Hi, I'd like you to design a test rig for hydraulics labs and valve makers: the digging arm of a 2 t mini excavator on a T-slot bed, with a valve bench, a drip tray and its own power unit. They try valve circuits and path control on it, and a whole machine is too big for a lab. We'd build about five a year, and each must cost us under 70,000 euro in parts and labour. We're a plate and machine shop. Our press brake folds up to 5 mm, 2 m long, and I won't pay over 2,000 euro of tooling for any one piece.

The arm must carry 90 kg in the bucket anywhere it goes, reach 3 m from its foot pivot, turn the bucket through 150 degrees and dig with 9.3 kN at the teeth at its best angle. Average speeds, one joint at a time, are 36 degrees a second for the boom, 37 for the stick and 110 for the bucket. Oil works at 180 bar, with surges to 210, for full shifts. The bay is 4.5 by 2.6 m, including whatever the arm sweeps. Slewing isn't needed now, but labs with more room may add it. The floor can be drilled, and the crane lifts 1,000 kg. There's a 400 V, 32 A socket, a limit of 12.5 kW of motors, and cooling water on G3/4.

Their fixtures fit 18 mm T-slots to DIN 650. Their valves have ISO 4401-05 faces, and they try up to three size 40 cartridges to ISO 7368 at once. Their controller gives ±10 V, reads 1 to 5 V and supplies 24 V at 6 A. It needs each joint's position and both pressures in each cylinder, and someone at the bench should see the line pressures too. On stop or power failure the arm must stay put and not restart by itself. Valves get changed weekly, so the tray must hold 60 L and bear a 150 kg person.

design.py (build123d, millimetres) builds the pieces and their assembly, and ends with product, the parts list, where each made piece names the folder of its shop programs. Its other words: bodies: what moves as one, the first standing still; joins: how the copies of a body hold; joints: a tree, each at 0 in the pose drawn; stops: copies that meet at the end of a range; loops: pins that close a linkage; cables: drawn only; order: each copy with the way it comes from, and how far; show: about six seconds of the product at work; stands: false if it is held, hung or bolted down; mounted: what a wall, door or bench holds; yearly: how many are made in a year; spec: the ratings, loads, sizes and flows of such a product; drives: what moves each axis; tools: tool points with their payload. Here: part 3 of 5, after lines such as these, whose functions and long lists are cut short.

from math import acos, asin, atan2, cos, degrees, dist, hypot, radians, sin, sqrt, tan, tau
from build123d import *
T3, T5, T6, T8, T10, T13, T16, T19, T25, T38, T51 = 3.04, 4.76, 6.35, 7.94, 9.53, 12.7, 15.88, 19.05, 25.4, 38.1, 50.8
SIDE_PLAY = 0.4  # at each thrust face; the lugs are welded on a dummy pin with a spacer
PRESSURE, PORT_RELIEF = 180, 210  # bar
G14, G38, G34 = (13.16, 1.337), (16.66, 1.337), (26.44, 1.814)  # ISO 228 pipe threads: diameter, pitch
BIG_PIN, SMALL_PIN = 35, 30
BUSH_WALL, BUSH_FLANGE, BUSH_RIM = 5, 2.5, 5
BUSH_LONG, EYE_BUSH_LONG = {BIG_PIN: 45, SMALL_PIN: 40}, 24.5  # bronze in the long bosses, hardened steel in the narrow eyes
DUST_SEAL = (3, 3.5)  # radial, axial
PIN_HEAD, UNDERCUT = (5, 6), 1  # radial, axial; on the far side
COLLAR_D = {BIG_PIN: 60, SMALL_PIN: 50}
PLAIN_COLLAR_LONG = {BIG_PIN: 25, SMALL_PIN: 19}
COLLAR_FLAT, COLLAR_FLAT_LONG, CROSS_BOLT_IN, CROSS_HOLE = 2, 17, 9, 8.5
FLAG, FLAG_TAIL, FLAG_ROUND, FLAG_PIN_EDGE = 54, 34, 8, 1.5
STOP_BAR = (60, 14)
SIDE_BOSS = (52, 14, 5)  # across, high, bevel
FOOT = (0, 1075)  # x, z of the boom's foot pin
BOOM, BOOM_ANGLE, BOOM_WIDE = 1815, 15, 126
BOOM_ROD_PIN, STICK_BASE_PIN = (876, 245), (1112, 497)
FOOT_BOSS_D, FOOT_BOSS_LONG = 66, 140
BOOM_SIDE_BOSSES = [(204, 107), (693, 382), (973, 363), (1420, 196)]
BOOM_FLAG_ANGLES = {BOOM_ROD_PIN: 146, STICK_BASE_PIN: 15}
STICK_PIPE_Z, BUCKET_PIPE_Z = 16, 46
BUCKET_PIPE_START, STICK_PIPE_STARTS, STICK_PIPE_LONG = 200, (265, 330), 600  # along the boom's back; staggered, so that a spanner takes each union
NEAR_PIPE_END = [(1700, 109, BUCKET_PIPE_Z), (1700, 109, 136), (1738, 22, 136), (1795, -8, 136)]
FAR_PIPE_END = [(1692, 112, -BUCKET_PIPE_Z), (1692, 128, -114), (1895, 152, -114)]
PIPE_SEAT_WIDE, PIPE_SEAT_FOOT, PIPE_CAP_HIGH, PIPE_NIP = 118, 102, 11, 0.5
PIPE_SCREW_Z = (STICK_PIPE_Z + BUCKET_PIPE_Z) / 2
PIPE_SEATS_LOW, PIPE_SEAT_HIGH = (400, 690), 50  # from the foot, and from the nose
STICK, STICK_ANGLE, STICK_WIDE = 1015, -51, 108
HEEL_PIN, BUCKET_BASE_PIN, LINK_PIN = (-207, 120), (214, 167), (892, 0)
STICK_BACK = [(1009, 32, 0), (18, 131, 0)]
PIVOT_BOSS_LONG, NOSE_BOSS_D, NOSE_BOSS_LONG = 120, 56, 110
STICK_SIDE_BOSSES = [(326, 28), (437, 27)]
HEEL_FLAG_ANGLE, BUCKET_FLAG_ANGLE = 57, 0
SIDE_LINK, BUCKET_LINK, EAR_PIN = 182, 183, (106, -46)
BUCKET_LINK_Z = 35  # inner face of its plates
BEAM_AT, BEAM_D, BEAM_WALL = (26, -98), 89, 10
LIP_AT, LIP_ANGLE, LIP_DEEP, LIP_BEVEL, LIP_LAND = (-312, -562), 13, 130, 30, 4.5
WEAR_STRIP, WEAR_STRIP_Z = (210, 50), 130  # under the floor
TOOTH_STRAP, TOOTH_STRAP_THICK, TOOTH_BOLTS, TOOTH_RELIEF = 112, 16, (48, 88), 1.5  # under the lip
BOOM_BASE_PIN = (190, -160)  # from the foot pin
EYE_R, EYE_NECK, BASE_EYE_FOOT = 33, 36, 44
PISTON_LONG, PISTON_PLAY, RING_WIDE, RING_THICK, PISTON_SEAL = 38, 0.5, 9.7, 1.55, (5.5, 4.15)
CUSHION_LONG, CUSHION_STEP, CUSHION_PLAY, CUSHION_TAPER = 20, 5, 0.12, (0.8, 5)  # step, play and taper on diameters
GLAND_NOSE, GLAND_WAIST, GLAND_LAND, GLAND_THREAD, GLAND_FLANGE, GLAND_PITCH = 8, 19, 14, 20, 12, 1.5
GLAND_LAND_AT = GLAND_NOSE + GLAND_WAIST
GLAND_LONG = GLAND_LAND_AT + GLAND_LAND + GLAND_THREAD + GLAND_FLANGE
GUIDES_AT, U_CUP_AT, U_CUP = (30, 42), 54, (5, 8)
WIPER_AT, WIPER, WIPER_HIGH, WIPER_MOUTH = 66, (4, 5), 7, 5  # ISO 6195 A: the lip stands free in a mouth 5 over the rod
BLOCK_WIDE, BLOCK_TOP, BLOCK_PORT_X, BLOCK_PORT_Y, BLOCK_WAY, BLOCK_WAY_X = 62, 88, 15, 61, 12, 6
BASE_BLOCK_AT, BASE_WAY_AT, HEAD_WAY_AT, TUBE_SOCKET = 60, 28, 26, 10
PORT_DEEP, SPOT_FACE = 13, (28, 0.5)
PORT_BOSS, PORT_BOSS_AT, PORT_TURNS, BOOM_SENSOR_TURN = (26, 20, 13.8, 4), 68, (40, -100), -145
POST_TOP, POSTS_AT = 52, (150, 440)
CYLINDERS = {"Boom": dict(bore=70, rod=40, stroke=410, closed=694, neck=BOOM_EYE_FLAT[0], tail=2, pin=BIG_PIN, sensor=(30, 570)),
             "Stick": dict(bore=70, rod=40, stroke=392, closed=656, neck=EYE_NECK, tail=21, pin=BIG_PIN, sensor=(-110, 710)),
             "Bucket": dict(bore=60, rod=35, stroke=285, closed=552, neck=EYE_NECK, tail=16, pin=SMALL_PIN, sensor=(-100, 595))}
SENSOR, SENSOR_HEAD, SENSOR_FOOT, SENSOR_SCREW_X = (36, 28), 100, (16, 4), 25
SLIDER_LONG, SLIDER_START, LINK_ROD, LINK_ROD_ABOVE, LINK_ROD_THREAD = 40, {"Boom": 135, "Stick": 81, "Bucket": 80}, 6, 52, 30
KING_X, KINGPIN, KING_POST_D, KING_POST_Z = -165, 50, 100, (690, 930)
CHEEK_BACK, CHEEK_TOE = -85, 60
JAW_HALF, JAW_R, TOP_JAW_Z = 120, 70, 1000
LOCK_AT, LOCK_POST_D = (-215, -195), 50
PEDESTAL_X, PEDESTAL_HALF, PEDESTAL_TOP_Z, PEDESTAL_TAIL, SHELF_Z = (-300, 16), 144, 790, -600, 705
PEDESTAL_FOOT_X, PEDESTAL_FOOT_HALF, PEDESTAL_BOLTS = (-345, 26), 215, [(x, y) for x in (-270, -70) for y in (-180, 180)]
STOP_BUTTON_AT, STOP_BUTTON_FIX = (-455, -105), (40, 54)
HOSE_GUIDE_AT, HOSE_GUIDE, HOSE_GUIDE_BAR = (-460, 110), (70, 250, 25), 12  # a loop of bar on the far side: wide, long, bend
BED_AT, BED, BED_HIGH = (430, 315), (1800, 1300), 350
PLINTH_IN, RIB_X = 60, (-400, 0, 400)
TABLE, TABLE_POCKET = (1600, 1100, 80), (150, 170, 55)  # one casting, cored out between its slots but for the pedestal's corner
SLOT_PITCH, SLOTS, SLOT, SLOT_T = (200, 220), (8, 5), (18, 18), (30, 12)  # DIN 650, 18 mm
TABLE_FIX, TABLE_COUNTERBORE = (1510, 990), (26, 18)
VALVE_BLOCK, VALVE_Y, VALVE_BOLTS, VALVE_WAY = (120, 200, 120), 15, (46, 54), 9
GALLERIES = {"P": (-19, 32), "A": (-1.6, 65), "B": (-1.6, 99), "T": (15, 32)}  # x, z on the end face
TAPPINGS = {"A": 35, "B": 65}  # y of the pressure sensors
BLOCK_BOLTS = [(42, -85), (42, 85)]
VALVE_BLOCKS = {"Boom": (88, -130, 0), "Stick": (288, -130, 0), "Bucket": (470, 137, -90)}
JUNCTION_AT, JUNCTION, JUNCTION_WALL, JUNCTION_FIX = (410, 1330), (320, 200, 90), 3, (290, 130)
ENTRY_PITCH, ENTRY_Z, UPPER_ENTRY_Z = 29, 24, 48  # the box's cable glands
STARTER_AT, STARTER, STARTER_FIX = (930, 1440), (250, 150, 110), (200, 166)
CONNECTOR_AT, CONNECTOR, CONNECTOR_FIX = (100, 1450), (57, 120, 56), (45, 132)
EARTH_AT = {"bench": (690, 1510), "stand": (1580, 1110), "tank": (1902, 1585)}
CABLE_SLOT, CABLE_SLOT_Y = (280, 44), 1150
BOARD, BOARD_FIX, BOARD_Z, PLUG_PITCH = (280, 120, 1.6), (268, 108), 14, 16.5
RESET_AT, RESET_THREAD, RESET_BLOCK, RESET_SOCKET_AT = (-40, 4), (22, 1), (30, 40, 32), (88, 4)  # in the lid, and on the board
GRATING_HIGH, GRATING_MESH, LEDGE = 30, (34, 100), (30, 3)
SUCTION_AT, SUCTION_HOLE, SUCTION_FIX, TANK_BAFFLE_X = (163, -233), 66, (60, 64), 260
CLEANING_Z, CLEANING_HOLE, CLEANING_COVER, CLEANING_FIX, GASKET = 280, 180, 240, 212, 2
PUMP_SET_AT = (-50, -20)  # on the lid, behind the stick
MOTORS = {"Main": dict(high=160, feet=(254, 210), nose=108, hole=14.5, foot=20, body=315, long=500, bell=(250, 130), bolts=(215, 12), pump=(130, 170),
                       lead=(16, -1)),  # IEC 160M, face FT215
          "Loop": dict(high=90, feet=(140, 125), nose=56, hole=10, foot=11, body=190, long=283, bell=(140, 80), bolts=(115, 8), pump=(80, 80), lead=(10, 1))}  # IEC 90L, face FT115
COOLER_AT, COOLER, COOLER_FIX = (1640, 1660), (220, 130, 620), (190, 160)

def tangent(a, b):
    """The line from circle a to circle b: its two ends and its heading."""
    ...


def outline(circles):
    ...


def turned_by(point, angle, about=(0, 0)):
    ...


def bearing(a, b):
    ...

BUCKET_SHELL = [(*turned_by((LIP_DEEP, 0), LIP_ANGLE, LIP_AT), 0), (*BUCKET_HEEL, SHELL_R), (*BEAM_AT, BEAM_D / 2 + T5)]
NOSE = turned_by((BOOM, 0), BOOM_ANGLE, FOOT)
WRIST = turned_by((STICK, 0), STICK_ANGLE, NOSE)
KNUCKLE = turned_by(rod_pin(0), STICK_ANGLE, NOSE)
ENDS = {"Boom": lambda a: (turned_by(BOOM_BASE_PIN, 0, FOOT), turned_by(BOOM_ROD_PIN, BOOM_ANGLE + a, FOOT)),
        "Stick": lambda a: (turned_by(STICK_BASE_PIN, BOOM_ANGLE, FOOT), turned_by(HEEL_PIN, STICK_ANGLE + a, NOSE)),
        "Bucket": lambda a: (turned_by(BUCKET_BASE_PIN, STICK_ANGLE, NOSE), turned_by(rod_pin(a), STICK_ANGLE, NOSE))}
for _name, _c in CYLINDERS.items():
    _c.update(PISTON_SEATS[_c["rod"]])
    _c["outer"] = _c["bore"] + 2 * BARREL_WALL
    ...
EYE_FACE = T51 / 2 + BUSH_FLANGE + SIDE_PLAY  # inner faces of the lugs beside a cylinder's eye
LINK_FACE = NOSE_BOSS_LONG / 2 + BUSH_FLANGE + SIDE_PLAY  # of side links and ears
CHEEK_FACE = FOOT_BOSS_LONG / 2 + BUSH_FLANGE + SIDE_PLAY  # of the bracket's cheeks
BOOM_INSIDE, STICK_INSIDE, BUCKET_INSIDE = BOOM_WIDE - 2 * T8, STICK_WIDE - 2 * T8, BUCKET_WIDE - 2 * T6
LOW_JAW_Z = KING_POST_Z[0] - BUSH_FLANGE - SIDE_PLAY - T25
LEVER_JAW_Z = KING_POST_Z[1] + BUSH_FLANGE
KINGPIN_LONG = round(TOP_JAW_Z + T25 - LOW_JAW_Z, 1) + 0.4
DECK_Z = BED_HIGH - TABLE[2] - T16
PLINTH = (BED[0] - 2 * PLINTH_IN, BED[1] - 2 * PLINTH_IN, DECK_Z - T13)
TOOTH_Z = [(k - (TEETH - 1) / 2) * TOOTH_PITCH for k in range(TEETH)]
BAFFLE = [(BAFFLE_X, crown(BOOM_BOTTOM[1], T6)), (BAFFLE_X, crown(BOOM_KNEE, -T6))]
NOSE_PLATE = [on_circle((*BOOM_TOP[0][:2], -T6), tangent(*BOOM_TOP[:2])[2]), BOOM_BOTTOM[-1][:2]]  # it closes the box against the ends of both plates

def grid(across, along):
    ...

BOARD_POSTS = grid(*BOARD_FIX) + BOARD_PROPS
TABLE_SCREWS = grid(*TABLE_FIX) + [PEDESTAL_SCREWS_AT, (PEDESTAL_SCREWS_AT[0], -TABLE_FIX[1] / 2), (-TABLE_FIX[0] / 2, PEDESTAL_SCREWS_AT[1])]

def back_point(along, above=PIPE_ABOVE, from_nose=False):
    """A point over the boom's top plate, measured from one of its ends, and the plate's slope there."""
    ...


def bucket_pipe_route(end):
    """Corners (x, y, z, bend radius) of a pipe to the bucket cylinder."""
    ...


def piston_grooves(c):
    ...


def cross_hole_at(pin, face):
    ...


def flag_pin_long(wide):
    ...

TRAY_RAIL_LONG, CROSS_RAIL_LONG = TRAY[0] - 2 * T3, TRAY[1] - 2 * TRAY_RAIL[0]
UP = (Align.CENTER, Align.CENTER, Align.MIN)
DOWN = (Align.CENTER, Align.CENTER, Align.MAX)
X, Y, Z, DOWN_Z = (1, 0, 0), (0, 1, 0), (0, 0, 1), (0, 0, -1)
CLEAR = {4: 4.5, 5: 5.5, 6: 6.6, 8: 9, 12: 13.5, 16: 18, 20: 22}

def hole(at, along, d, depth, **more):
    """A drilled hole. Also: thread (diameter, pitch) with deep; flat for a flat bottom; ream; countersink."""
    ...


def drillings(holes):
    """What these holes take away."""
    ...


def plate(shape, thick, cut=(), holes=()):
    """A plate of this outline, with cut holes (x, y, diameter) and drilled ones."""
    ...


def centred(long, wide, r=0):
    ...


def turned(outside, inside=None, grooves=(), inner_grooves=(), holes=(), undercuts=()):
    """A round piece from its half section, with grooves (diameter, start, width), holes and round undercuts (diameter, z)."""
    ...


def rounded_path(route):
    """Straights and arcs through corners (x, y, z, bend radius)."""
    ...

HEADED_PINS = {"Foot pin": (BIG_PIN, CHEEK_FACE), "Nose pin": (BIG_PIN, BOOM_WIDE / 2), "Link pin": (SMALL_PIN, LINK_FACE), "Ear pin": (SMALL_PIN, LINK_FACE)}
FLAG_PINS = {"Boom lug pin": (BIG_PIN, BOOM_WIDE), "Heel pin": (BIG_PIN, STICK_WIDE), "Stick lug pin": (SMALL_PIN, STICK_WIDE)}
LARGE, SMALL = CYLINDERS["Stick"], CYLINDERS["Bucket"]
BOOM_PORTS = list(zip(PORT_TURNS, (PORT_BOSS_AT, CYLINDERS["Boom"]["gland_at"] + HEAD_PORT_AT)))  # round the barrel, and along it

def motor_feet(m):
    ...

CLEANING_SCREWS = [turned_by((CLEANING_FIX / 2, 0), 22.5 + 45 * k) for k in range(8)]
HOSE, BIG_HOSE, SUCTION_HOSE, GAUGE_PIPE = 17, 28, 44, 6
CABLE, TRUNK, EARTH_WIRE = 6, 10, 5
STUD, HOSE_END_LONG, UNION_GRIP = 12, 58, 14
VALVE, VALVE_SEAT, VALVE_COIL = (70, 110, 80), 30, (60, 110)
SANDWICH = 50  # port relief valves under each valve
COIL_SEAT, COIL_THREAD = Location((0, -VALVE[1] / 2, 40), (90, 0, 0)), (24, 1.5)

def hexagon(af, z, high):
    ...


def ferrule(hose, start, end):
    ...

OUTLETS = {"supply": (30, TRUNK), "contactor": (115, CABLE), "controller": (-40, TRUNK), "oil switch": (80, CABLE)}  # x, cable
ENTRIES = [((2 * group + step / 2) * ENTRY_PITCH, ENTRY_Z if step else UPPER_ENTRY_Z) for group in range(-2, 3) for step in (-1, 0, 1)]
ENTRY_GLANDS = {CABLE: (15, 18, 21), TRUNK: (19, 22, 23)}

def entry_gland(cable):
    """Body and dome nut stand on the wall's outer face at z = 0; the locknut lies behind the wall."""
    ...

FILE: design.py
def make_junction_box():
    long, wide, high = JUNCTION
    with BuildPart() as box:
        Box(long, wide, high - 4, align=UP)
        fillet(box.edges().filter_by(Axis.Z), 8)
        with BuildSketch(Plane.XY.offset(JUNCTION_WALL)):
            RectangleRounded(long - 2 * JUNCTION_WALL, wide - 2 * JUNCTION_WALL, 5)
            with Locations(*grid(long - 16, wide - 16)):
                Circle(7, mode=Mode.SUBTRACT)
        extrude(amount=high, mode=Mode.SUBTRACT)
        with Locations(*BOARD_POSTS):
            Cylinder(3.5, BOARD_Z, align=UP)
            with Locations((0, 0, BOARD_Z)):
                Cylinder(1.5, 9, align=DOWN, mode=Mode.SUBTRACT)
        with Locations(*[(x, y, high - 4) for x, y in grid(long - 16, wide - 16)]):
            Cylinder(2, 12, align=DOWN, mode=Mode.SUBTRACT)
        with Locations(*grid(*JUNCTION_FIX)):
            Cylinder(CLEAR[5] / 2, 8, mode=Mode.SUBTRACT)
        for x, z, cable, side in [(*at, CABLE, -1) for at in ENTRIES] + [(x, ENTRY_Z, cable, 1) for x, cable in OUTLETS.values()]:
            with Locations(Location((x, side * wide / 2, z), (-90 * side, 0, 0))):  # cable glands, which grip the sheaths
                add(entry_gland(cable))
                Cylinder(cable / 2 + 0.5, 2 * ENTRY_GLANDS[cable][2], mode=Mode.SUBTRACT)
    return box.part


def make_junction_lid():
    return plate(centred(*JUNCTION[:2], 8), 4, [(x, y, CLEAR[4]) for x, y in grid(JUNCTION[0] - 16, JUNCTION[1] - 16)] + [(*RESET_AT, 22.3)])


def make_reset_button():
    """IEC 60947-5-1, for a 22.3 hole."""
    return turned([(RESET_THREAD[0], -14), (RESET_THREAD[0], 0), (29.5, 0), (29.5, 10), (23, 10), (23, 12)])


def make_reset_contact():
    with BuildPart() as block:
        Box(*RESET_BLOCK, align=DOWN)
        Cylinder(RESET_THREAD[0] / 2, 12, align=DOWN, mode=Mode.SUBTRACT)
    return block.part


STARTER_GLANDS = {"coil": (-1, 0, CABLE), "main": (1, 45, MOTORS["Main"]["lead"][0]), "loop": (1, -20, MOTORS["Loop"]["lead"][0]),
                  "bench earth": (-1, 45, EARTH_WIRE), "stand earth": (1, -52, EARTH_WIRE), "tank earth": (1, 11, EARTH_WIRE)}  # end, y, cable
GLAND_HIGH, GLAND_Z = 22, 32


def cable_gland(cable):
    with BuildPart() as part:
        add([hexagon(cable + 12, 0, 6), turned([(cable + 10, 6), (cable + 10, GLAND_HIGH - 4), (cable + 4, GLAND_HIGH)])])
    return part.part


def footed_box(size, fix):
    with BuildPart() as box:
        extrude(centred(*size[:2], 4), amount=size[2])
        extrude(centred(fix[0] + 12, fix[1] + 12, 4), amount=3)
        with Locations(*grid(*fix)):
            Cylinder(CLEAR[5] / 2, 3, align=UP, mode=Mode.SUBTRACT)
    return box.part


def make_motor_starter():
    long, wide, high = STARTER
    with BuildPart() as starter:
        add(footed_box(STARTER, STARTER_FIX))
        for end, y, cable in STARTER_GLANDS.values():
            with Locations(Location((end * long / 2, y, GLAND_Z), (0, 90 * end, 0))):
                add(cable_gland(cable))
        with Locations(Location((0, wide / 2, high / 2), (-90, 0, 0))):  # IEC 60309 inlet, 32 A
            add(turned([(63.5, 0), (63.5, 50)], [(0, 0), (0, 5), (58.6, 5), (58.6, 50)]))
        with Locations((-long / 4, 0, high)):  # main switch
            Cylinder(24, 8, align=UP)
            Box(46, 10, 24, align=UP)
        with Locations((long / 5, 0, high), (long / 3, 0, high)):  # start and stop
            Cylinder(14, 10, align=UP)
    return starter.part


CONNECTOR_GLANDS = {"controller": -25, "supply": 25}


def make_cabinet_connector():
    with BuildPart() as connector:
        add(footed_box(CONNECTOR, CONNECTOR_FIX))
        with Locations((0, 0, CONNECTOR[2])):
            Box(CONNECTOR[0] - 23, CONNECTOR[1] - 16, 18, align=DOWN, mode=Mode.SUBTRACT)
        with Locations(*[Location((CONNECTOR[0] / 2, y, GLAND_Z), (0, 90, 0)) for y in CONNECTOR_GLANDS.values()]):
            add(cable_gland(TRUNK))
    return connector.part


LUG_LONG, LUG_BARREL = 20, 6


def make_earth_lug():
    with BuildPart() as lug:
        add(plate(outline([(0, 0, 5), (10, 0, 3)]), 1, [(0, 0, 5.3)]))
        with Locations(Location((LUG_LONG, 0, LUG_BARREL / 2 + 0.2), (0, 90, 0))):
            Cylinder(LUG_BARREL / 2, 11, align=DOWN)
    return lug.part


def make_slot_grommet():
    long, wide = CABLE_SLOT
    with BuildPart() as grommet:
        for z, high, more in ((0, 2, 10), (-T5, T5, 0), (-T5 - 2, 2, 10)):
            with BuildSketch(Plane.XY.offset(z)):
                SlotOverall(long + more, wide + more)
                SlotOverall(long - 4, wide - 4, mode=Mode.SUBTRACT)
            extrude(amount=high)
    return grommet.part


def make_stop_box():
    with BuildPart() as box:
        extrude(centred(68, 68, 5), amount=53)
        with Locations(*grid(*STOP_BUTTON_FIX)):
            Cylinder(CLEAR[4] / 2, 5, align=UP, mode=Mode.SUBTRACT)
            with Locations((0, 0, 2.5)):
                Cylinder(4, 53, align=UP, mode=Mode.SUBTRACT)
        with Locations(Location((0, 34, 14), (-90, 0, 0))):
            Cylinder(9, 16, align=UP)
    return box.part


def make_stop_button():
    return turned([(29.5, 0), (29.5, 11), (20, 11), (20, 20), (40, 20), (40, 34), (30, 39)])


def make_grating(long):
    wide, pitch = CROSS_RAIL_LONG - 6, GRATING_MESH
    with BuildPart() as grating:
        with BuildSketch():
            Rectangle(long, wide)
            bars, rows = round(long / pitch[0]), round(wide / pitch[1])
            with GridLocations((long - 3) / bars, (wide - 3) / rows, bars, rows):
                Rectangle((long - 3) / bars - 3, (wide - 3) / rows - 3, mode=Mode.SUBTRACT)
        extrude(amount=GRATING_HIGH)
    return grating.part


FLANGE_THICK = 20


def flange_bolts(m):
    return [(0, *turned_by((m["bolts"][0] / 2, 0), 45 + 90 * k, (0, m["high"]))) for k in range(4)]


def terminal_seat(m):
    """Where the cable gland stands on the terminal box."""
    side = m["lead"][1]
    return Location((-0.45 * m["body"], side * 0.21 * m["body"], m["high"] + 0.58 * m["body"]), (-90 * side, 0, 0))


def make_motor(name):
    """A finned motor on its feet; the shaft's shoulder is at x = 0, the fan toward -x."""
    m = MOTORS[name]
    d, long, (across, along) = m["body"], m["long"], m["feet"]
    with BuildPart() as motor:
        with Locations(Location((0, 0, m["high"]), (0, -90, 0))):
            add(turned([(m["bell"][0], 0), (m["bell"][0], FLANGE_THICK), (0.7 * d, FLANGE_THICK), (0.84 * d, 0.16 * d), (0.84 * d, long - 0.4 * d),
                        (0.94 * d, long - 0.4 * d), (0.94 * d, long - 0.06 * d), (0.82 * d, long)],
                       [(0, 0), (0, long - 8), (0.6 * d, long - 8), (0.6 * d, long)]))
        with BuildSketch(Plane.YZ.offset(-0.16 * d)):
            with Locations((0, m["high"])):
                with PolarLocations(0.44 * d, 15, -30, 240, endpoint=True):
                    Rectangle(0.08 * d, 0.02 * d)
        extrude(amount=0.56 * d - long)
        with Locations((-m["nose"] - along / 2, 0, 0)):
            Box(along + 3 * m["hole"], across + 3 * m["hole"], m["foot"], align=UP)
            Box(along, 0.45 * d, m["high"] - 0.3 * d, align=UP)
        with Locations((-0.45 * d, 0, m["high"] + 0.4 * d)):  # terminal box
            Box(0.42 * d, 0.42 * d, 0.28 * d, align=UP)
        with Locations(terminal_seat(m)):
            add(cable_gland(m["lead"][0]))
        with Locations(*motor_feet(m)):
            Cylinder(m["hole"] / 2, m["foot"], align=UP, mode=Mode.SUBTRACT)
        add(drillings([hole(at, (-1, 0, 0), m["bolts"][1], FLANGE_THICK, flat=True) for at in flange_bolts(m)]), mode=Mode.SUBTRACT)
    return motor.part


SUCTION_FLANGE, SUCTION_REACH = (112, 10), 70
SUCTION_OUT = PUMP_SET_AT[1] - SUCTION_AT[1]
LOOP_ELBOW = (64, 48)  # out from the pump's axis, and up


def pump_port(name, side):
    """A frame where the suction (-1) or pressure (1) hose leaves the pump; the main pump draws, and the loop pump delivers, through an elbow."""
    m = MOTORS[name]
    x = m["bell"][1] + m["pump"][1] / 2
    if (name, side) == ("Main", -1):
        return Location((x - SUCTION_REACH, SUCTION_OUT, m["high"]), (0, -90, 0))
    if (name, side) == ("Loop", 1):
        return Pos(x, -LOOP_ELBOW[0], m["high"] + LOOP_ELBOW[1])
    return Location((x, -side * (m["pump"][0] / 2 + 36), m["high"]), (90 * side, 0, 0))


def suction_end():
    """A swivel nut and a crimped ferrule, from the middle of an elbow to z = 0."""
    with BuildPart() as end:
        add([turned([(42, -SUCTION_REACH), (42, -26)]), hexagon(50, -42, 16), ferrule(SUCTION_HOSE, -26, 0)])
    return end.part


def drain_seat(m):
    return Pos(m["bell"][1] + 40, 0, m["high"] + 0.6 * m["pump"][0])

def make_pump(name):
    """A pump on its bell housing, with its hose ends; the main pump also has a case drain and a pressure compensator."""
    m = MOTORS[name]
    (flange, bell), (wide, long), (circle, screw) = m["bell"], m["pump"], m["bolts"]
    with BuildPart() as pump:
        with Locations(Location((0, 0, m["high"]), (0, 90, 0))):
            add(turned([(flange, 0), (flange, FLANGE_THICK), (circle - 2 * screw - 2, FLANGE_THICK), (1.15 * wide, bell)]))
        add(drillings([hole(at, X, CLEAR[screw], FLANGE_THICK, flat=True) for at in flange_bolts(m)]), mode=Mode.SUBTRACT)
        with BuildSketch(Plane.YZ.offset(bell)):
            with Locations((0, m["high"])):
                RectangleRounded(wide, 1.2 * wide, 0.3 * wide)
        extrude(amount=long)
        with Locations(*[pump_port(name, side) for side in ((1,) if name == "Main" else (-1, 1))]):
            add(ferrule(BIG_HOSE, -38, 0))
        if name == "Main":
            with Locations(Location((bell + long / 2, 0, m["high"]), (-90, 0, 0))):
                add(turned([(42, 0), (42, SUCTION_OUT - 32), (54, SUCTION_OUT - 32), (54, SUCTION_OUT + 32)]))
            with Locations(pump_port(name, -1)):
                add(suction_end())
            with Locations(drain_seat(m)):
                add(ferrule(BIG_HOSE, -2, 36))
                with Locations((85, 0, 0)):
                    Box(70, 40, 36, align=UP)
        else:
            with Locations(Location((bell + long / 2, 0, m["high"]), (90, 0, 0))):
                Cylinder(18, LOOP_ELBOW[0] + 20, align=UP)
    return pump.part


COOLER_PORTS = [(x, -COOLER[1] / 2 - 36, COOLER[2] - 60) for x in (56, -56)]


def make_oil_cooler():
    wide, thick, high = COOLER
    with BuildPart() as cooler:
        Box(wide, COOLER_FIX[1] + 30, 6, align=UP)
        Box(*COOLER, align=UP)
        with Locations((0, 0, high / 2 + 10)):
            with GridLocations(14, thick, 13, 2):
                Box(5, 8, high - 60, mode=Mode.SUBTRACT)
        for x, _, z in COOLER_PORTS:
            with Locations(Location((x, 0, z), (90, 0, 0))):
                add(ferrule(BIG_HOSE, thick / 2 - 4, thick / 2 + 36))
            with Locations(Location((x, 0, z), (-90, 0, 0))):  # G3/4 for the building's cooling water
                add(turned([(G34[0], thick / 2 - 4), (G34[0], thick / 2 + 24)], [(18, thick / 2 - 4), (18, thick / 2 + 24)]))
        with Locations(*grid(*COOLER_FIX)):
            Cylinder(CLEAR[8] / 2, 6, align=UP, mode=Mode.SUBTRACT)
    return cooler.part


DROP_PIPE, FILTER_HIGH = 340, 170


def lid_fitting(top, drop):
    with BuildPart() as fitting:
        add(turned([(22, -drop), (22, -14), (G34[0], -12), (G34[0], 0), *top]))
        add(hexagon(36, 0, 12))
    return fitting.part


def make_drop_pipe():
    with BuildPart() as part:
        add([lid_fitting([(30, 0), (30, 28)], DROP_PIPE), ferrule(BIG_HOSE, 28, HOSE_END_LONG)])
        Cylinder(7, 2 * DROP_PIPE + 2, mode=Mode.SUBTRACT)
    return part.part


SUCTION_PORT = Location((-SUCTION_REACH, 0, MOTORS["Main"]["high"]), (0, -90, 0))


def make_suction_pipe():
    """Strainer, flange and elbow lift out as one once the swivel nut is undone; the hose leaves toward -x, level with the pump."""
    (flange, thick), high = SUCTION_FLANGE, MOTORS["Main"]["high"]
    with BuildPart() as part:
        add(turned([(62, -DROP_PIPE - 30), (62, 90 - DROP_PIPE), (42, 90 - DROP_PIPE), (42, 0), (flange, 0), (flange, thick), (42, thick), (42, high - 32),
                    (54, high - 32), (54, high + 32)]))
        with Locations(SUCTION_PORT):
            add(suction_end())
        with Locations(*grid(*SUCTION_FIX)):
            Cylinder(CLEAR[8] / 2, thick, align=UP, mode=Mode.SUBTRACT)
    return part.part


def make_cover_gasket():
    return plate(Circle(CLEANING_COVER / 2).face(), GASKET, [(0, 0, CLEANING_HOLE)] + [(*p, CLEAR[6]) for p in CLEANING_SCREWS])


def make_return_filter():
    with BuildPart() as part:
        add([lid_fitting([(30, 0), (30, 16), (96, 20), (96, FILTER_HIGH - 40), (70, FILTER_HIGH - 30)], DROP_PIPE),
             ferrule(BIG_HOSE, FILTER_HIGH - 30, FILTER_HIGH)])
    return part.part


def make_breather():
    return lid_fitting([(30, 0), (30, 18), (76, 20), (76, 56), (60, 64)], 20)


OIL_SWITCH_HIGH = 50


def make_oil_switch():
    """Its float hangs at the lowest working level, above the strainer."""
    with BuildPart() as switch:
        add(lid_fitting([(30, 0), (30, OIL_SWITCH_HIGH - 14), (14, OIL_SWITCH_HIGH - 12), (14, OIL_SWITCH_HIGH)], 200))
    return switch.part


def make_plug(thread, af, head):
    with BuildPart() as plug:
        add([turned([(thread[0] - 2, -STUD), (thread[0], 1 - STUD), (thread[0], 0)]), hexagon(af, 0, head)])
    return plug.part


# ================================================================ Where each copy goes, and in which order

PLACES, BODIES, JOINS = {}, {"frame": []}, []
FLIP = Rot(180, 0, 0)


def frame(origin, x=X, z=Z):
    return Plane(origin, x_dir=x, z_dir=z).location


def upright(at, angle=0):
    """A link's frame, with its pin at (x, z)."""
    return frame((at[0], 0, at[1]), (cos(radians(angle)), 0, sin(radians(angle))), (0, -1, 0))


def across(at, angle):
    """For a plate that stands across a link, with its thickness to the left."""
    return frame((*at, 0), (*turned_by((1, 0), angle), 0), (*turned_by((0, 1), angle), 0))


def both_sides(at, z):
    return [Pos(*at, z), Pos(*at, -z) * FLIP]


def both_faces(z, thick):
    return [Pos(0, 0, z), Pos(0, 0, -z - thick)]


def point(place, *p):
    return [round(v, 3) for v in (place * Pos(*p)).position]


def direction(place, way):
    return [round(v, 5) for v in ((place * Pos(*way)).position - place.position).normalized()]


class Stage:
    """Steps of assembly, with places in one frame and copies on one body."""

    def __init__(self, body="frame", place=Location()):
        self.body, self.place, self.steps = body, place, []

    def put(self, piece, places, way=Z, travel=60, body=None, **joins):
        """way is in the piece's own frame. Each further word is a kind of join, with the copies that it joins to."""
        names, last = [], None
        for place in places if isinstance(places, list) else [places]:
            PLACES.setdefault(piece, []).append(self.place * place)
            names.append(f"{piece}-{len(PLACES[piece])}")
            BODIES.setdefault(body or self.body, []).append(names[-1])
            JOINS.extend([names[-1], other, kind] for kind, others in joins.items() for other in others)
            come = direction(PLACES[piece][-1], way)
            if come == last:
                self.steps[-1]["put"].append(names[-1])
            else:
                self.steps.append({"put": [names[-1]], "from": come, "travel": travel} if self.steps else {"put": [names[-1]]})
                last = come if len(self.steps) > 1 else None
        return names

    def thread_in(self, piece, place, moves, **more):
        """One copy that leaves its place by several moves, given in its own frame."""
        names = self.put(piece, place, **more)
        self.steps[-1] = {"put": names, "path": [[round(v * hypot(*move), 2) for v in direction(self.place * place, move)] for move in moves]}
        return names

    def unit(self, parts, way=Z, travel=60):
        """The parts (piece, place, body) of one bought unit, in one step."""
        start = len(self.steps)
        names = [self.put(piece, place, way, travel, body)[0] for piece, place, body in parts]
        self.steps[start:] = [{**self.steps[start], "put": names}]
        return names

    def spring_in(self, piece, place, **more):
        """A seal or split ring that is sprung into its groove."""
        names = self.put(piece, place, **more)
        self.steps[-1] = {"put": names, "in_place": "opened"}
        return names

    def add(self, name, stage, way, travel):
        """What was built aside; way is in that stage's frame."""
        self.steps += [{"group": name, "steps": stage.steps}, {"put": ["@" + name], "from": direction(stage.place, way), "travel": travel}]

    def bushes(self, pin, housing, places, kind="bush"):
        size = "Large" if pin == BIG_PIN else "Small"
        for place in places:
            made = self.put(f"{size} {kind}", place, travel=(BUSH_LONG[pin] if kind == "bush" else EYE_BUSH_LONG) + 6, press=housing)
            self.put(f"{size} dust seal", place * Pos(0, 0, BUSH_FLANGE - DUST_SEAL[1]), travel=10, press=made)

    def collars(self, kind, at, face, plates, turn):
        near, far = both_sides(at, face)
        self.put(f"{kind.title()} collar", near * Rot(0, 0, turn), weld=plates[:1])
        self.put(f"Plain {kind} collar", far, weld=plates[1:])

    def headed_pin(self, piece, place, turn, body):
        pin, face = HEADED_PINS[piece]
        seat_at = place * Pos(0, 0, -face - PLAIN_COLLAR_LONG[pin]) * Rot(0, 0, turn)
        self.put(piece, seat_at, DOWN_Z, 240, body)
        self.put("Grease nipple", seat_at * Pos(0, 0, -PIN_HEAD[1]) * FLIP, travel=15, body=body)
        bolt, flat = seat_at * Pos(0, 0, cross_hole_at(pin, face)) * Rot(0, 90, 0), COLLAR_D[pin] / 2 - COLLAR_FLAT
        self.put("Long cross bolt" if pin == BIG_PIN else "Cross bolt", bolt * Pos(0, 0, flat), travel=75, body=body)
        self.thread_in("Cross bolt lock nut", bolt * Pos(0, 0, -flat) * FLIP, [(0, 0, 16), (-60, 0, 0)], body=body)

    def flag_pin(self, piece, place, body):
        pin, wide = FLAG_PINS[piece]
        aside, end = Stage(body, place), Pos(0, 0, -wide / 2 - SIDE_PLAY)
        made = aside.put(piece, end)
        aside.put("Large flag" if pin == BIG_PIN else "Small flag", Pos(0, 0, wide / 2), travel=20, weld=made)
        aside.put("Grease nipple", end * Pos(0, 0, flag_pin_long(wide)), travel=15)
        self.add(made[0].lower() + " with flag", aside, Z, wide + 20)
        self.put("Pin washer", place * end * FLIP, travel=20, body=body)
        self.put("Pin end screw, thread lock", place * end * FLIP * Pos(0, 0, T6), travel=30, body=body)

    def stop_bar(self, at, angle, z, side):
        self.put("Stop bar", Pos(*at, z) * Rot(0, 0, angle) * Pos(0, -FLAG_TAIL - 0.5 - STOP_BAR[1] / 2), weld=side)

    def side_bosses(self, places, z, sides):
        seats = [[both_sides(at, z)[k] for at in places] for k in (0, 1)]
        for row, side in zip(seats, sides):
            self.put("Side boss", row, weld=[side])
        return [place * Pos(0, 0, SIDE_BOSS[1]) for row in seats for place in row]


BOOM_FRAME, STICK_FRAME, BUCKET_FRAME = upright(FOOT, BOOM_ANGLE), upright(NOSE, STICK_ANGLE), upright(WRIST)
LINK_FOOT, EAR_AT = turned_by(LINK_PIN, STICK_ANGLE, NOSE), turned_by(EAR_PIN, 0, WRIST)
SIDE_LINK_FRAME, BUCKET_LINK_FRAME = upright(LINK_FOOT, bearing(LINK_FOOT, KNUCKLE)), upright(KNUCKLE, bearing(KNUCKLE, EAR_AT))
FLOWS = []
PORTS = {}  # where a hose or cable ends: its body and a frame whose z points along it


def bed(rig):
    s = Stage(place=Pos(*BED_AT))
    middle = T13 + PLINTH[2] / 2
    sole = s.put("Bed sole", Pos())
    walls = s.put("Plinth wall", [frame((0, k * PLINTH[1] / 2, middle), (k, 0, 0), (0, -k, 0)) for k in (1, -1)], Y, weld=sole)
    ribs = s.put("Plinth rib", [frame((x - T10 / 2, 0, middle), Y, X) for x in ((T10 - PLINTH[0]) / 2, *RIB_X, (PLINTH[0] - T10) / 2)], Y, 300,
                 weld=sole + walls)
    deck = s.put("Bed deck", Pos(0, 0, DECK_Z), weld=walls + ribs)  # the inner ribs are reached through the sole
    ends = s.put("Short skirt", [frame((k * BED[0] / 2, 0, BED_HIGH), (-k, 0, 0), (0, k, 0)) for k in (1, -1)], (-1, 0, 0), weld=deck)
    s.put("Long skirt", [frame((0, k * BED[1] / 2, BED_HIGH), (0, -k, 0), (-k, 0, 0)) for k in (1, -1)], (-1, 0, 0), weld=deck + ends)
    rig.steps += s.steps
    top = Pos(*BED_AT, BED_HIGH)
    rig.put("Slotted table", top, travel=100)
    rig.put("Table screw", [top * Pos(*at, -TABLE_COUNTERBORE[1]) for at in TABLE_SCREWS], travel=110)


def t_nuts(rig, piece, places):
    """Each slides along its slot from the gutter."""
    for place in places:
        along = direction(place, Y)
        k = 0 if abs(along[0]) > 0.5 else 1
        half = TABLE[k] / 2
        offset = tuple(place.position)[k] - BED_AT[k]
        way = [(-1 if offset < 0 else 1) * (i == k) for i in range(3)]
        rig.put(piece, place)
        rig.steps[-1] = {"put": rig.steps[-1]["put"], "path": [[v * (half - abs(offset) + 20) for v in way], [0, 0, 60]]}


def pedestal(rig):
    t_nuts(rig, "Pedestal T-nut", [Pos(x, y, BED_HIGH - SLOT[1]) for x, y in PEDESTAL_BOLTS[::-1]])
    s = Stage()
    foot = s.put("Pedestal foot", Pos(0, 0, BED_HIGH))
    sides = s.put("Pedestal side", [upright((0, 0)) * p for p in both_faces(PEDESTAL_HALF - T16, T16)], Y, weld=foot)
    shelf = s.put("Pedestal shelf", Pos(0, 0, SHELF_Z), travel=120, weld=sides)
    top = s.put("Pedestal top", Pos(0, 0, PEDESTAL_TOP_Z), weld=sides)
    post = s.put("King post", Pos(KING_X, 0, KING_POST_Z[0]), travel=140, weld=shelf + top)
    s.put("Lock post", Pos(*LOCK_AT, PEDESTAL_TOP_Z + T19), weld=top)
    s.put("Hose guide", Pos(*HOSE_GUIDE_AT, PEDESTAL_TOP_Z + T19 + HOSE_GUIDE_BAR / 2), weld=top)
    s.put("King bush", [Pos(KING_X, 0, KING_POST_Z[1]), Pos(KING_X, 0, KING_POST_Z[0]) * FLIP], press=post)
    rig.add("pedestal", s, Z, 80)
    rig.put("Pedestal washer", [Pos(x, y, BED_HIGH + T19) for x, y in PEDESTAL_BOLTS], travel=20)
    rig.put("Pedestal bolt", [Pos(x, y, BED_HIGH + T19 + 3) for x, y in PEDESTAL_BOLTS])
    box = Pos(*STOP_BUTTON_AT, PEDESTAL_TOP_Z + T19)
    rig.unit([("Emergency stop box", box, None), ("Emergency stop button", box * Pos(0, 0, 53), None)])
    rig.put("Stop box screw", [box * Pos(x, y, 2.5) for x, y in grid(*STOP_BUTTON_FIX)[::3]], travel=70)
    PORTS["stop"] = "frame", box * Location((0, 50, 14), (-90, 0, 0))


def swing_bracket(rig):
    s = Stage()
    web = s.put("Bracket web", frame((CHEEK_BACK, 0, 0), Y, X))
    near, far = (upright(FOOT) * p for p in both_faces(CHEEK_FACE, T19))
    cheeks = s.put("Bracket cheek", near, weld=web) + s.put("Bracket cheek", far, DOWN_Z, weld=web)
    jaws = []
    for piece, z in (("Bracket jaw", LOW_JAW_Z), ("Lever jaw", LEVER_JAW_Z), ("Bracket jaw", TOP_JAW_Z)):
        jaws += s.put(piece, Pos(KING_X, 0, z), (-1, 0, 0), 170, weld=cheeks + web)
        s.put("Jaw boss", Pos(KING_X, 0, z), travel=30, weld=jaws[-1:])
    s.put("Kingpin sleeve", Pos(KING_X, 0, LEVER_JAW_Z + T25), (-1, 0, 0), 120, weld=jaws[1:])
    s.place = upright(FOOT)
    for at in ((0, 0), BOOM_BASE_PIN):
        s.collars("bracket", at, CHEEK_FACE, cheeks, 0)
    rig.add("swing bracket", s, X, 330)
    bottom = Pos(KING_X, 0, TOP_JAW_Z + T25 - KINGPIN_LONG)
    rig.put("Kingpin", bottom, travel=KINGPIN_LONG + 10)
    ends = [bottom * Pos(0, 0, KINGPIN_LONG), bottom * FLIP]
    rig.put("Kingpin washer", ends, travel=20)
    rig.put("Kingpin screw, thread lock", [p * Pos(0, 0, T8) for p in ends], travel=40)
    rig.put("Swing lock bolt", Pos(*LOCK_AT, LEVER_JAW_Z + T25))  # the rig has no swing cylinder: locked, the bracket is part of the frame


def pipe_end(route, end):
    path = rounded_path(route)
    return Plane(path @ end, z_dir=(path % end) * (2 * end - 1)).location


def boom():
    s = Stage("boom", BOOM_FRAME)
    near, far = both_faces(BOOM_INSIDE / 2, T8)
    sides = s.put("Boom side", far)
    strips = s.put("Boom top", Pos(), travel=130, weld=sides) + s.put("Boom bottom", Pos(), travel=130, weld=sides)
    s.put("Boom baffle", across(BAFFLE[0], 90), (0, -1, 0), 130, weld=strips)
    nose = s.put("Boom nose plate", across(NOSE_PLATE[0], bearing(*NOSE_PLATE)), (0, -1, 0), 130, weld=strips + sides)
    sides = s.put("Boom side", near, weld=strips + nose) + sides
    doublers, cheeks = [], []
    for k, way in enumerate((Z, DOWN_Z)):
        doublers += s.put("Foot doubler", both_faces(BOOM_WIDE / 2, T5)[k], way, weld=[sides[k]])
        cheeks += s.put("Nose cheek", both_faces(BOOM_WIDE / 2, T13)[k], way, weld=[sides[k]])
        s.put("Boom lug boss", [both_sides(at, EYE_FACE)[k] for at in BOOM_FLAG_ANGLES], weld=[sides[k]])
    foot = s.put("Foot boss", Pos(0, 0, -FOOT_BOSS_LONG / 2), travel=150, weld=doublers + strips)
    s.collars("main", (BOOM, 0), BOOM_WIDE / 2, cheeks, 65)
    for at, angle in BOOM_FLAG_ANGLES.items():
        s.stop_bar(at, angle, BOOM_WIDE / 2, sides[:1])
    plugs = s.side_bosses(BOOM_SIDE_BOSSES, BOOM_WIDE / 2, sides)
    along = lambda at, slope, z=0: frame((*at, z), DOWN_Z, (*turned_by((1, 0), slope), 0))
    seats = [along(*back_point(d)) for d in PIPE_SEATS_LOW] + [along(*back_point(PIPE_SEAT_HIGH, from_nose=True))]
    for place in seats:
        s.put("Pipe seat", place, Y, weld=strips[:1])
    s.bushes(BIG_PIN, foot, both_sides((0, 0), FOOT_BOSS_LONG / 2))
    s.put("Side boss screw", plugs, travel=20)
    pipes = {}
    for k, (piece, end) in enumerate((("Near bucket pipe", NEAR_PIPE_END), ("Far bucket pipe", FAR_PIPE_END))):
        route = bucket_pipe_route(end)
        pipes[f"bucket {k}"] = s.thread_in(piece, Pos(), [(0, 7, 0), (0, 0, 48 * k - 24), (0, 220, 0)]), pipe_end(route, 0), pipe_end(route, 1)
    for k, z in enumerate((STICK_PIPE_Z, -STICK_PIPE_Z)):
        start = along(*back_point(STICK_PIPE_STARTS[k]), z)
        pipes[f"stick {k}"] = s.put("Stick pipe", start, Y), start * FLIP, start * Pos(0, 0, STICK_PIPE_LONG)
    held = [made[0] for made, *_ in pipes.values()]
    for place, under in zip(seats, (held, held, held[:2])):
        for k, side in enumerate((-1, 1)):
            s.put("Pipe cap", place * Pos(side * PIPE_SCREW_Z, 0), Y, clamp=under[k::2])
        s.put("Pipe cap screw", [place * frame((k * PIPE_SCREW_Z, PIPE_CAP_HIGH, T13 / 2), X, Y) for k in (-1, 1)], travel=30)
    for name, (made, *ends) in pipes.items():
        for end, place in zip(("in", "out"), ends):
            s.put("Pipe union", place, travel=20, crimp=made)  # its nut drives a cutting ring into the pipe and can be undone
            PORTS[f"{name} {end}"] = "boom", BOOM_FRAME * place * Pos(0, 0, 46)
    return s


def stick():
    s = Stage("stick", STICK_FRAME)
    near, far = both_faces(STICK_INSIDE / 2, T8)
    sides = s.put("Stick side", far)
    strips = s.put("Stick belly", Pos(), travel=110, weld=sides)
    strips += s.put("Stick back", across(STICK_BACK[0][:2], bearing(*STICK_BACK)), (0, -1, 0), 110, weld=sides + strips)
    sides = s.put("Stick side", near, weld=strips) + sides
    discs = []
    for k, way in enumerate((Z, DOWN_Z)):
        discs += s.put("Stick disc", both_faces(STICK_WIDE / 2, T5)[k], way, weld=[sides[k]])
        s.put("Heel boss", both_sides(HEEL_PIN, EYE_FACE)[k], weld=[sides[k]])
        s.put("Stick lug boss", both_sides(BUCKET_BASE_PIN, EYE_FACE)[k], weld=[sides[k]])
    pivot = s.put("Pivot boss", Pos(0, 0, -PIVOT_BOSS_LONG / 2), travel=130, weld=discs)
    noses = [s.put("Nose boss", Pos(*at, -NOSE_BOSS_LONG / 2), travel=120, weld=mates) for at, mates in ((LINK_PIN, sides), ((STICK, 0), sides + strips))]
    s.stop_bar(HEEL_PIN, HEEL_FLAG_ANGLE, STICK_WIDE / 2, sides[:1])
    s.stop_bar(BUCKET_BASE_PIN, BUCKET_FLAG_ANGLE, STICK_WIDE / 2, sides[:1])
    plugs = s.side_bosses(STICK_SIDE_BOSSES, STICK_WIDE / 2, sides)
    s.bushes(BIG_PIN, pivot, both_sides((0, 0), PIVOT_BOSS_LONG / 2))
    for made, at in zip(noses, (LINK_PIN, (STICK, 0))):
        s.bushes(SMALL_PIN, made, both_sides(at, NOSE_BOSS_LONG / 2))
    s.put("Side boss screw", plugs, travel=20)
    return s


def side_link(k):
    s = Stage("side links", SIDE_LINK_FRAME)
    link = s.put("Side link", both_faces(LINK_FACE, T13)[k])
    s.put(("Link collar", "Plain link collar")[k], [both_sides((x, 0), LINK_FACE)[k] * Rot(0, 0, 90) for x in (0, SIDE_LINK)], weld=link)
    return s


def bucket_link():
    s = Stage("bucket link", BUCKET_LINK_FRAME)
    tube = s.put("Nose boss", Pos(BUCKET_LINK, 0, -NOSE_BOSS_LONG / 2))
    tops = []
    for k, way in enumerate((Z, DOWN_Z)):
        link = s.put("Bucket link plate", both_faces(BUCKET_LINK_Z, T13)[k], way, weld=tube)
        tops.append(s.put("Knuckle boss", both_sides((0, 0), EYE_FACE)[k], weld=link))
    s.bushes(SMALL_PIN, tube, both_sides((BUCKET_LINK, 0), NOSE_BOSS_LONG / 2))
    for made, place in zip(tops, both_sides((0, 0), NOSE_BOSS_LONG / 2)):
        s.bushes(SMALL_PIN, made, [place], "eye bush")
    return s


def bucket():
    s = Stage("bucket", BUCKET_FRAME)
    edge = across(LIP_AT, LIP_ANGLE)
    body = s.put("Bucket shell", Pos())
    shell = body[:1]
    body += s.put("Bucket lip", edge, (-1, 0, 0), weld=shell)
    beam = s.put("Bucket beam", Pos(*BEAM_AT, -BUCKET_INSIDE / 2), (-1, 2, 0), weld=shell)
    for place, way in zip(both_faces(BUCKET_INSIDE / 2, T6), (Z, DOWN_Z)):
        s.put("Bucket side", place, way, weld=body + beam)
    start, _, heading = tangent(*BUCKET_SHELL[:2])
    s.put("Wear strip", [across(start, degrees(heading)) * Pos(30, k * WEAR_STRIP_Z, -T6) for k in (-1, 1)], DOWN_Z, weld=shell)
    ears = s.put("Bucket ear", both_faces(LINK_FACE, T13), Y, weld=shell + beam)
    for at, turn in zip(((0, 0), EAR_PIN), EAR_BOLT_TURNS):
        s.collars("ear", at, LINK_FACE, ears, turn)
    s.put("Tooth", [edge * Pos(0, z) for z in TOOTH_Z], DOWN_Z)
    bolts = [edge * Pos(x, z) for x in TOOTH_BOLTS for z in TOOTH_Z]
    s.put("Tooth screw", [p * Pos(0, 0, T13) for p in bolts])
    s.put("Tooth lock nut", [p * Pos(0, 0, -TOOTH_STRAP_THICK) * FLIP for p in bolts], travel=25)
    return s


EAR_BOLT_TURNS = (100, 60)


def cylinder(name):
    c, low = CYLINDERS[name], name.lower()
    size, shell, ram = "Large" if c["bore"] == LARGE["bore"] else "Small", f"{low} barrel", f"{low} rod"
    base, end = ENDS[name](0)
    flat = upright(base, bearing(base, end))
    axial = Rot(0, 90, 0)
    ports = axial * Rot(0, 0, BOOM_SENSOR_TURN if name == "Boom" else 0)
    at = lambda z: axial * Pos(0, 0, z)
    s = Stage(shell, flat)
    tube = s.put(f"{name} cylinder barrel", at(c["barrel_at"]))
    if name == "Boom":
        s.put("Sensor post", [ports * Pos(0, 0, z) for z in POSTS_AT], Y, weld=tube)
        radials = [axial * Rot(0, 0, turn) * frame((0, c["outer"] / 2, z), along, Y) for (turn, z), along in zip(BOOM_PORTS, (Z, (-1, 0, 0)))]
        s.put("Port boss", radials, weld=tube)
        ends = [(piece, place * Pos(0, 0, PORT_BOSS[1])) for piece, place in zip(("Hose burst valve", "Elbow hose end"), radials)]
    else:
        blocks = s.put(f"{size} base block", at(BASE_BLOCK_AT), Y, weld=tube)
        line = s.put(f"{name} transfer tube", at(BASE_BLOCK_AT + T51 - TUBE_SOCKET) * Pos(BLOCK_PORT_X, BLOCK_PORT_Y), travel=20, solder=blocks)  # silver-brazed by torch
        s.put(f"{size} head block", at(c["head_block_at"]), travel=110, weld=tube, solder=line)
        ends = [("Straight burst valve", at(BASE_BLOCK_AT + SPOT_FACE[1]) * Pos(k * BLOCK_PORT_X, BLOCK_PORT_Y) * FLIP) for k in (-1, 1)]
    cap = s.put(f"{size} cylinder cap", at(c["neck"]), DOWN_Z, weld=tube)  # the bore is honed before the cap shuts it
    if name == "Boom":
        foot = s.put("Boom cylinder eye", Pos(0, 0, -FOOT_BOSS_LONG / 2), (-1, 0, 0), weld=cap)
        s.bushes(c["pin"], foot, both_sides((0, 0), FOOT_BOSS_LONG / 2))
    else:
        foot = s.put(f"{size} base eye", Rot(0, 0, 180) * Pos(0, 0, -T51 / 2), X, weld=cap)
        s.bushes(c["pin"], foot, both_sides((0, 0), T51 / 2), "eye bush")
    for k, (piece, place) in enumerate(ends):
        s.put(piece, place, travel=20)
        PORTS[f"{low} cylinder {k}"] = shell, flat * place * (Location((48, 0, 12), (0, 90, 0)) if name == "Boom" else Pos(0, 0, HOSE_END_LONG))
        chamber = (c["tip"] + 5, c["gland_at"] - 10)[k]
        FLOWS.append({"of": "oil", "bar": PRESSURE, "in": point(PORTS[f"{low} cylinder {k}"][1], 0, 0, -5),
                      "out": point(flat * at(chamber), 0, c["bore"] / 2 - 5, 0), "bore": 8})

    g = Stage(shell, flat * at(c["gland_at"]))
    g.put(f"{size} gland", Pos())
    for z in GUIDES_AT:
        g.spring_in(f"{size} rod guide ring", Pos(0, 0, z + 0.1))
    g.spring_in(f"{size} rod seal", Pos(0, 0, U_CUP_AT + U_CUP[1] - 0.5) * FLIP)
    g.spring_in(f"{size} rod wiper", Pos(0, 0, WIPER_AT))
    g.spring_in(f"{size} nose O-ring", Pos(0, 0, GLAND_NOSE / 2))
    g.spring_in(f"{size} gland O-ring", Pos(0, 0, GLAND_LAND_AT + GLAND_LAND / 2))
    p = Stage(ram, flat * at(c["piston_at"] + c["out"]))
    p.put(f"{size} piston", Pos())
    for (_, z, _), piece in zip(piston_grooves(c), ("wear ring", "piston seal", "wear ring")):
        p.spring_in(f"{size} {piece}", Pos(0, 0, z + 0.1))
    p.spring_in(f"{size} piston O-ring", Pos(0, 0, PISTON_LONG / 2))
    r = Stage(ram, flat * Pos(c["out"], 0))
    shaft = r.put(f"{name} cylinder rod", at(c["tip"]))
    rod_eye = r.put(f"{size} rod eye", Pos(c["closed"], 0, -T51 / 2), X, 20, weld=shaft)
    if name == "Boom":
        r.put("Boom sensor arm", at(c["arm_at"]), (0, -1, 0), weld=rod_eye)
    else:
        r.put("Sensor arm", Pos(c["closed"], 0), Y, weld=rod_eye)
    r.bushes(c["pin"], rod_eye, both_sides((c["closed"], 0), T51 / 2), "eye bush")
    if name == "Bucket":
        r.put("Grease nipple", at(c["closed"] + EYE_R), travel=15)
    r.add(f"{low} gland", g, DOWN_Z, c["gland_at"] + GLAND_LONG - c["tip"] - c["out"] + 10)
    seat_long = c["piston_at"] + PISTON_LONG - c["tip"]
    r.put(f"{size} cushion sleeve", at(c["piston_at"] + PISTON_LONG), DOWN_Z, seat_long + CUSHION_LONG + 10)
    r.add(f"{low} piston", p, DOWN_Z, seat_long + 10)
    r.put(f"{size} piston nut", at(c["piston_at"]) * FLIP, travel=c["tail"] + c["nut"][1] + 5)
    s.add(f"{low} rod", r, X, c["gland_at"] + GLAND_LONG - c["tip"] - c["out"] + 10)

    n = Stage(ram, flat * ports)
    start = Pos(0, c["stand"], c["sensor"][0])
    n.unit([(f"{name} position sensor", start, shell), (f"{name} sensor slider", Pos(0, c["stand"], SLIDER_START[name] + c["out"]), ram)])
    socket, w = Pos(0, c["stand"] + LINK_ROD_ABOVE, SLIDER_START[name] + SLIDER_LONG + c["out"]), Stage(ram, n.place)
    w.put(f"{name} link rod", socket * Pos(0, 0, -14))
    w.put("Link rod nut", socket, DOWN_Z, 25)
    n.add(f"{low} link rod with jam nut", w, Z, 20)
    fork = Pos(0, c["stand"] + LINK_ROD_ABOVE, c["arm_at"] + c["out"])
    n.put("Link rod nut", fork * FLIP, DOWN_Z, 30)
    n.put("Link rod nut", fork * Pos(0, 0, T5), Z, 30)
    s.add(f"{low} sensor", n, Y, 40)
    s.put("Sensor screw", [ports * frame((k * SENSOR_SCREW_X, c["stand"] + SENSOR_FOOT[1], z), X, Y) for z in c["feet"] for k in (-1, 1)], travel=20)
    PORTS[f"{low} position"] = shell, flat * ports * start * Pos(0, 21, -14) * FLIP
    return s


def arm(rig):
    on_boom = lambda at: BOOM_FRAME * Pos(*at) * Rot(0, 0, BOOM_FLAG_ANGLES[at])
    rig.add("boom", boom(), (1, 2, 0), 200)
    rig.headed_pin("Foot pin", upright(FOOT), 0, "frame")
    rig.add("boom cylinder", cylinder("Boom"), (0, -1, 0), 200)
    rig.headed_pin("Foot pin", upright(FOOT) * Pos(*BOOM_BASE_PIN), 0, "frame")
    rig.flag_pin("Boom lug pin", on_boom(BOOM_ROD_PIN), "boom")
    rig.add("stick", stick(), (1, 1, 0), 300)
    rig.headed_pin("Nose pin", BOOM_FRAME * Pos(BOOM, 0), 65, "boom")
    rig.add("stick cylinder", cylinder("Stick"), Y, 150)
    rig.flag_pin("Boom lug pin", on_boom(STICK_BASE_PIN), "boom")
    rig.flag_pin("Heel pin", STICK_FRAME * Pos(*HEEL_PIN) * Rot(0, 0, HEEL_FLAG_ANGLE), "stick")
    rig.add("bucket cylinder", cylinder("Bucket"), Y, 150)
    rig.flag_pin("Stick lug pin", STICK_FRAME * Pos(*BUCKET_BASE_PIN) * Rot(0, 0, BUCKET_FLAG_ANGLE), "stick")
    rig.add("bucket link", bucket_link(), (1, 1, 0), 150)
    rig.add("bucket", bucket(), (0, -1, 0), 130)
    for at, turn in zip(((0, 0), EAR_PIN), EAR_BOLT_TURNS):
        rig.headed_pin("Ear pin", BUCKET_FRAME * Pos(*at), turn, "bucket")
    rig.add("near side link", side_link(0), Z, 60)
    rig.add("far side link", side_link(1), DOWN_Z, 60)
    for x in (0, SIDE_LINK):
        rig.headed_pin("Link pin", SIDE_LINK_FRAME * Pos(x, 0), 90, "side links")


def hose_end(stage, name, place, piece="Hose end"):
    stage.put(piece, place, travel=20)
    PORTS[name] = "frame", stage.place * place * Pos(0, 0, HOSE_END_LONG)


def pressure_sensor(stage, name, place):
    stage.put("Pressure sensor", place, travel=20)
    PORTS[name] = "frame", stage.place * place * Pos(0, 0, 50)


def earth(stage, name, z, turn):
    """Bare metal under the lug; the wire leaves the way it is turned."""
    place = Pos(*EARTH_AT[name], z) * Rot(0, 0, turn)
    stage.put("Earth lug", stage.place.inverse() * place, travel=20)
    stage.put("Earth screw, thread lock", stage.place.inverse() * place * Pos(0, 0, 1), travel=20)
    PORTS[f"{name} earth"] = "frame", place * frame((LUG_LONG, 0, LUG_BARREL / 2 + 0.2), Y, X)

def valve_block(rig, name):
    x, y, turn = VALVE_BLOCKS[name]
    s, low = Stage(place=Pos(x, y, BED_HIGH) * Rot(0, 0, turn)), name.lower()
    t_nuts(rig, "Block T-nut", [s.place * Pos(*at, -SLOT[1]) for at in BLOCK_BOLTS[::-1]])
    s.put("Valve block", Pos())
    for port, (along, level) in GALLERIES.items():
        hose_end(s, f"{low} {port}", frame((along, VALVE_BLOCK[1] / 2, level), X, Y))
    for port, along in TAPPINGS.items():
        pressure_sensor(s, f"{low} pressure {port}", frame((VALVE_BLOCK[0] / 2, along, GALLERIES[port][1]), Y, X))
    s.put("Block plug", frame((GALLERIES["T"][0], -VALVE_BLOCK[1] / 2, GALLERIES["T"][1]), X, (0, -1, 0)), travel=20)
    face = Pos(0, VALVE_Y, VALVE_BLOCK[2] + SANDWICH)
    s.put("Port relief valve", face * Pos(0, 0, -SANDWICH))
    s.put("Grey proportional valve" if name == "Bucket" else "Proportional valve", face)
    s.put("Valve coil", face * COIL_SEAT, travel=20)
    s.put("Valve screw", [face * Pos(*at, VALVE_SEAT) for at in grid(*VALVE_BOLTS)], travel=150)
    rig.add(f"{low} valve block", s, Z, 40)
    rig.put("Block screw", [s.place * Pos(*at, VALVE_BLOCK[2]) for at in BLOCK_BOLTS], travel=150)
    PORTS[f"{low} valve"] = "frame", s.place * face * COIL_SEAT * frame((0, VALVE_COIL[0] / 2 + 30, 35), X, Y)
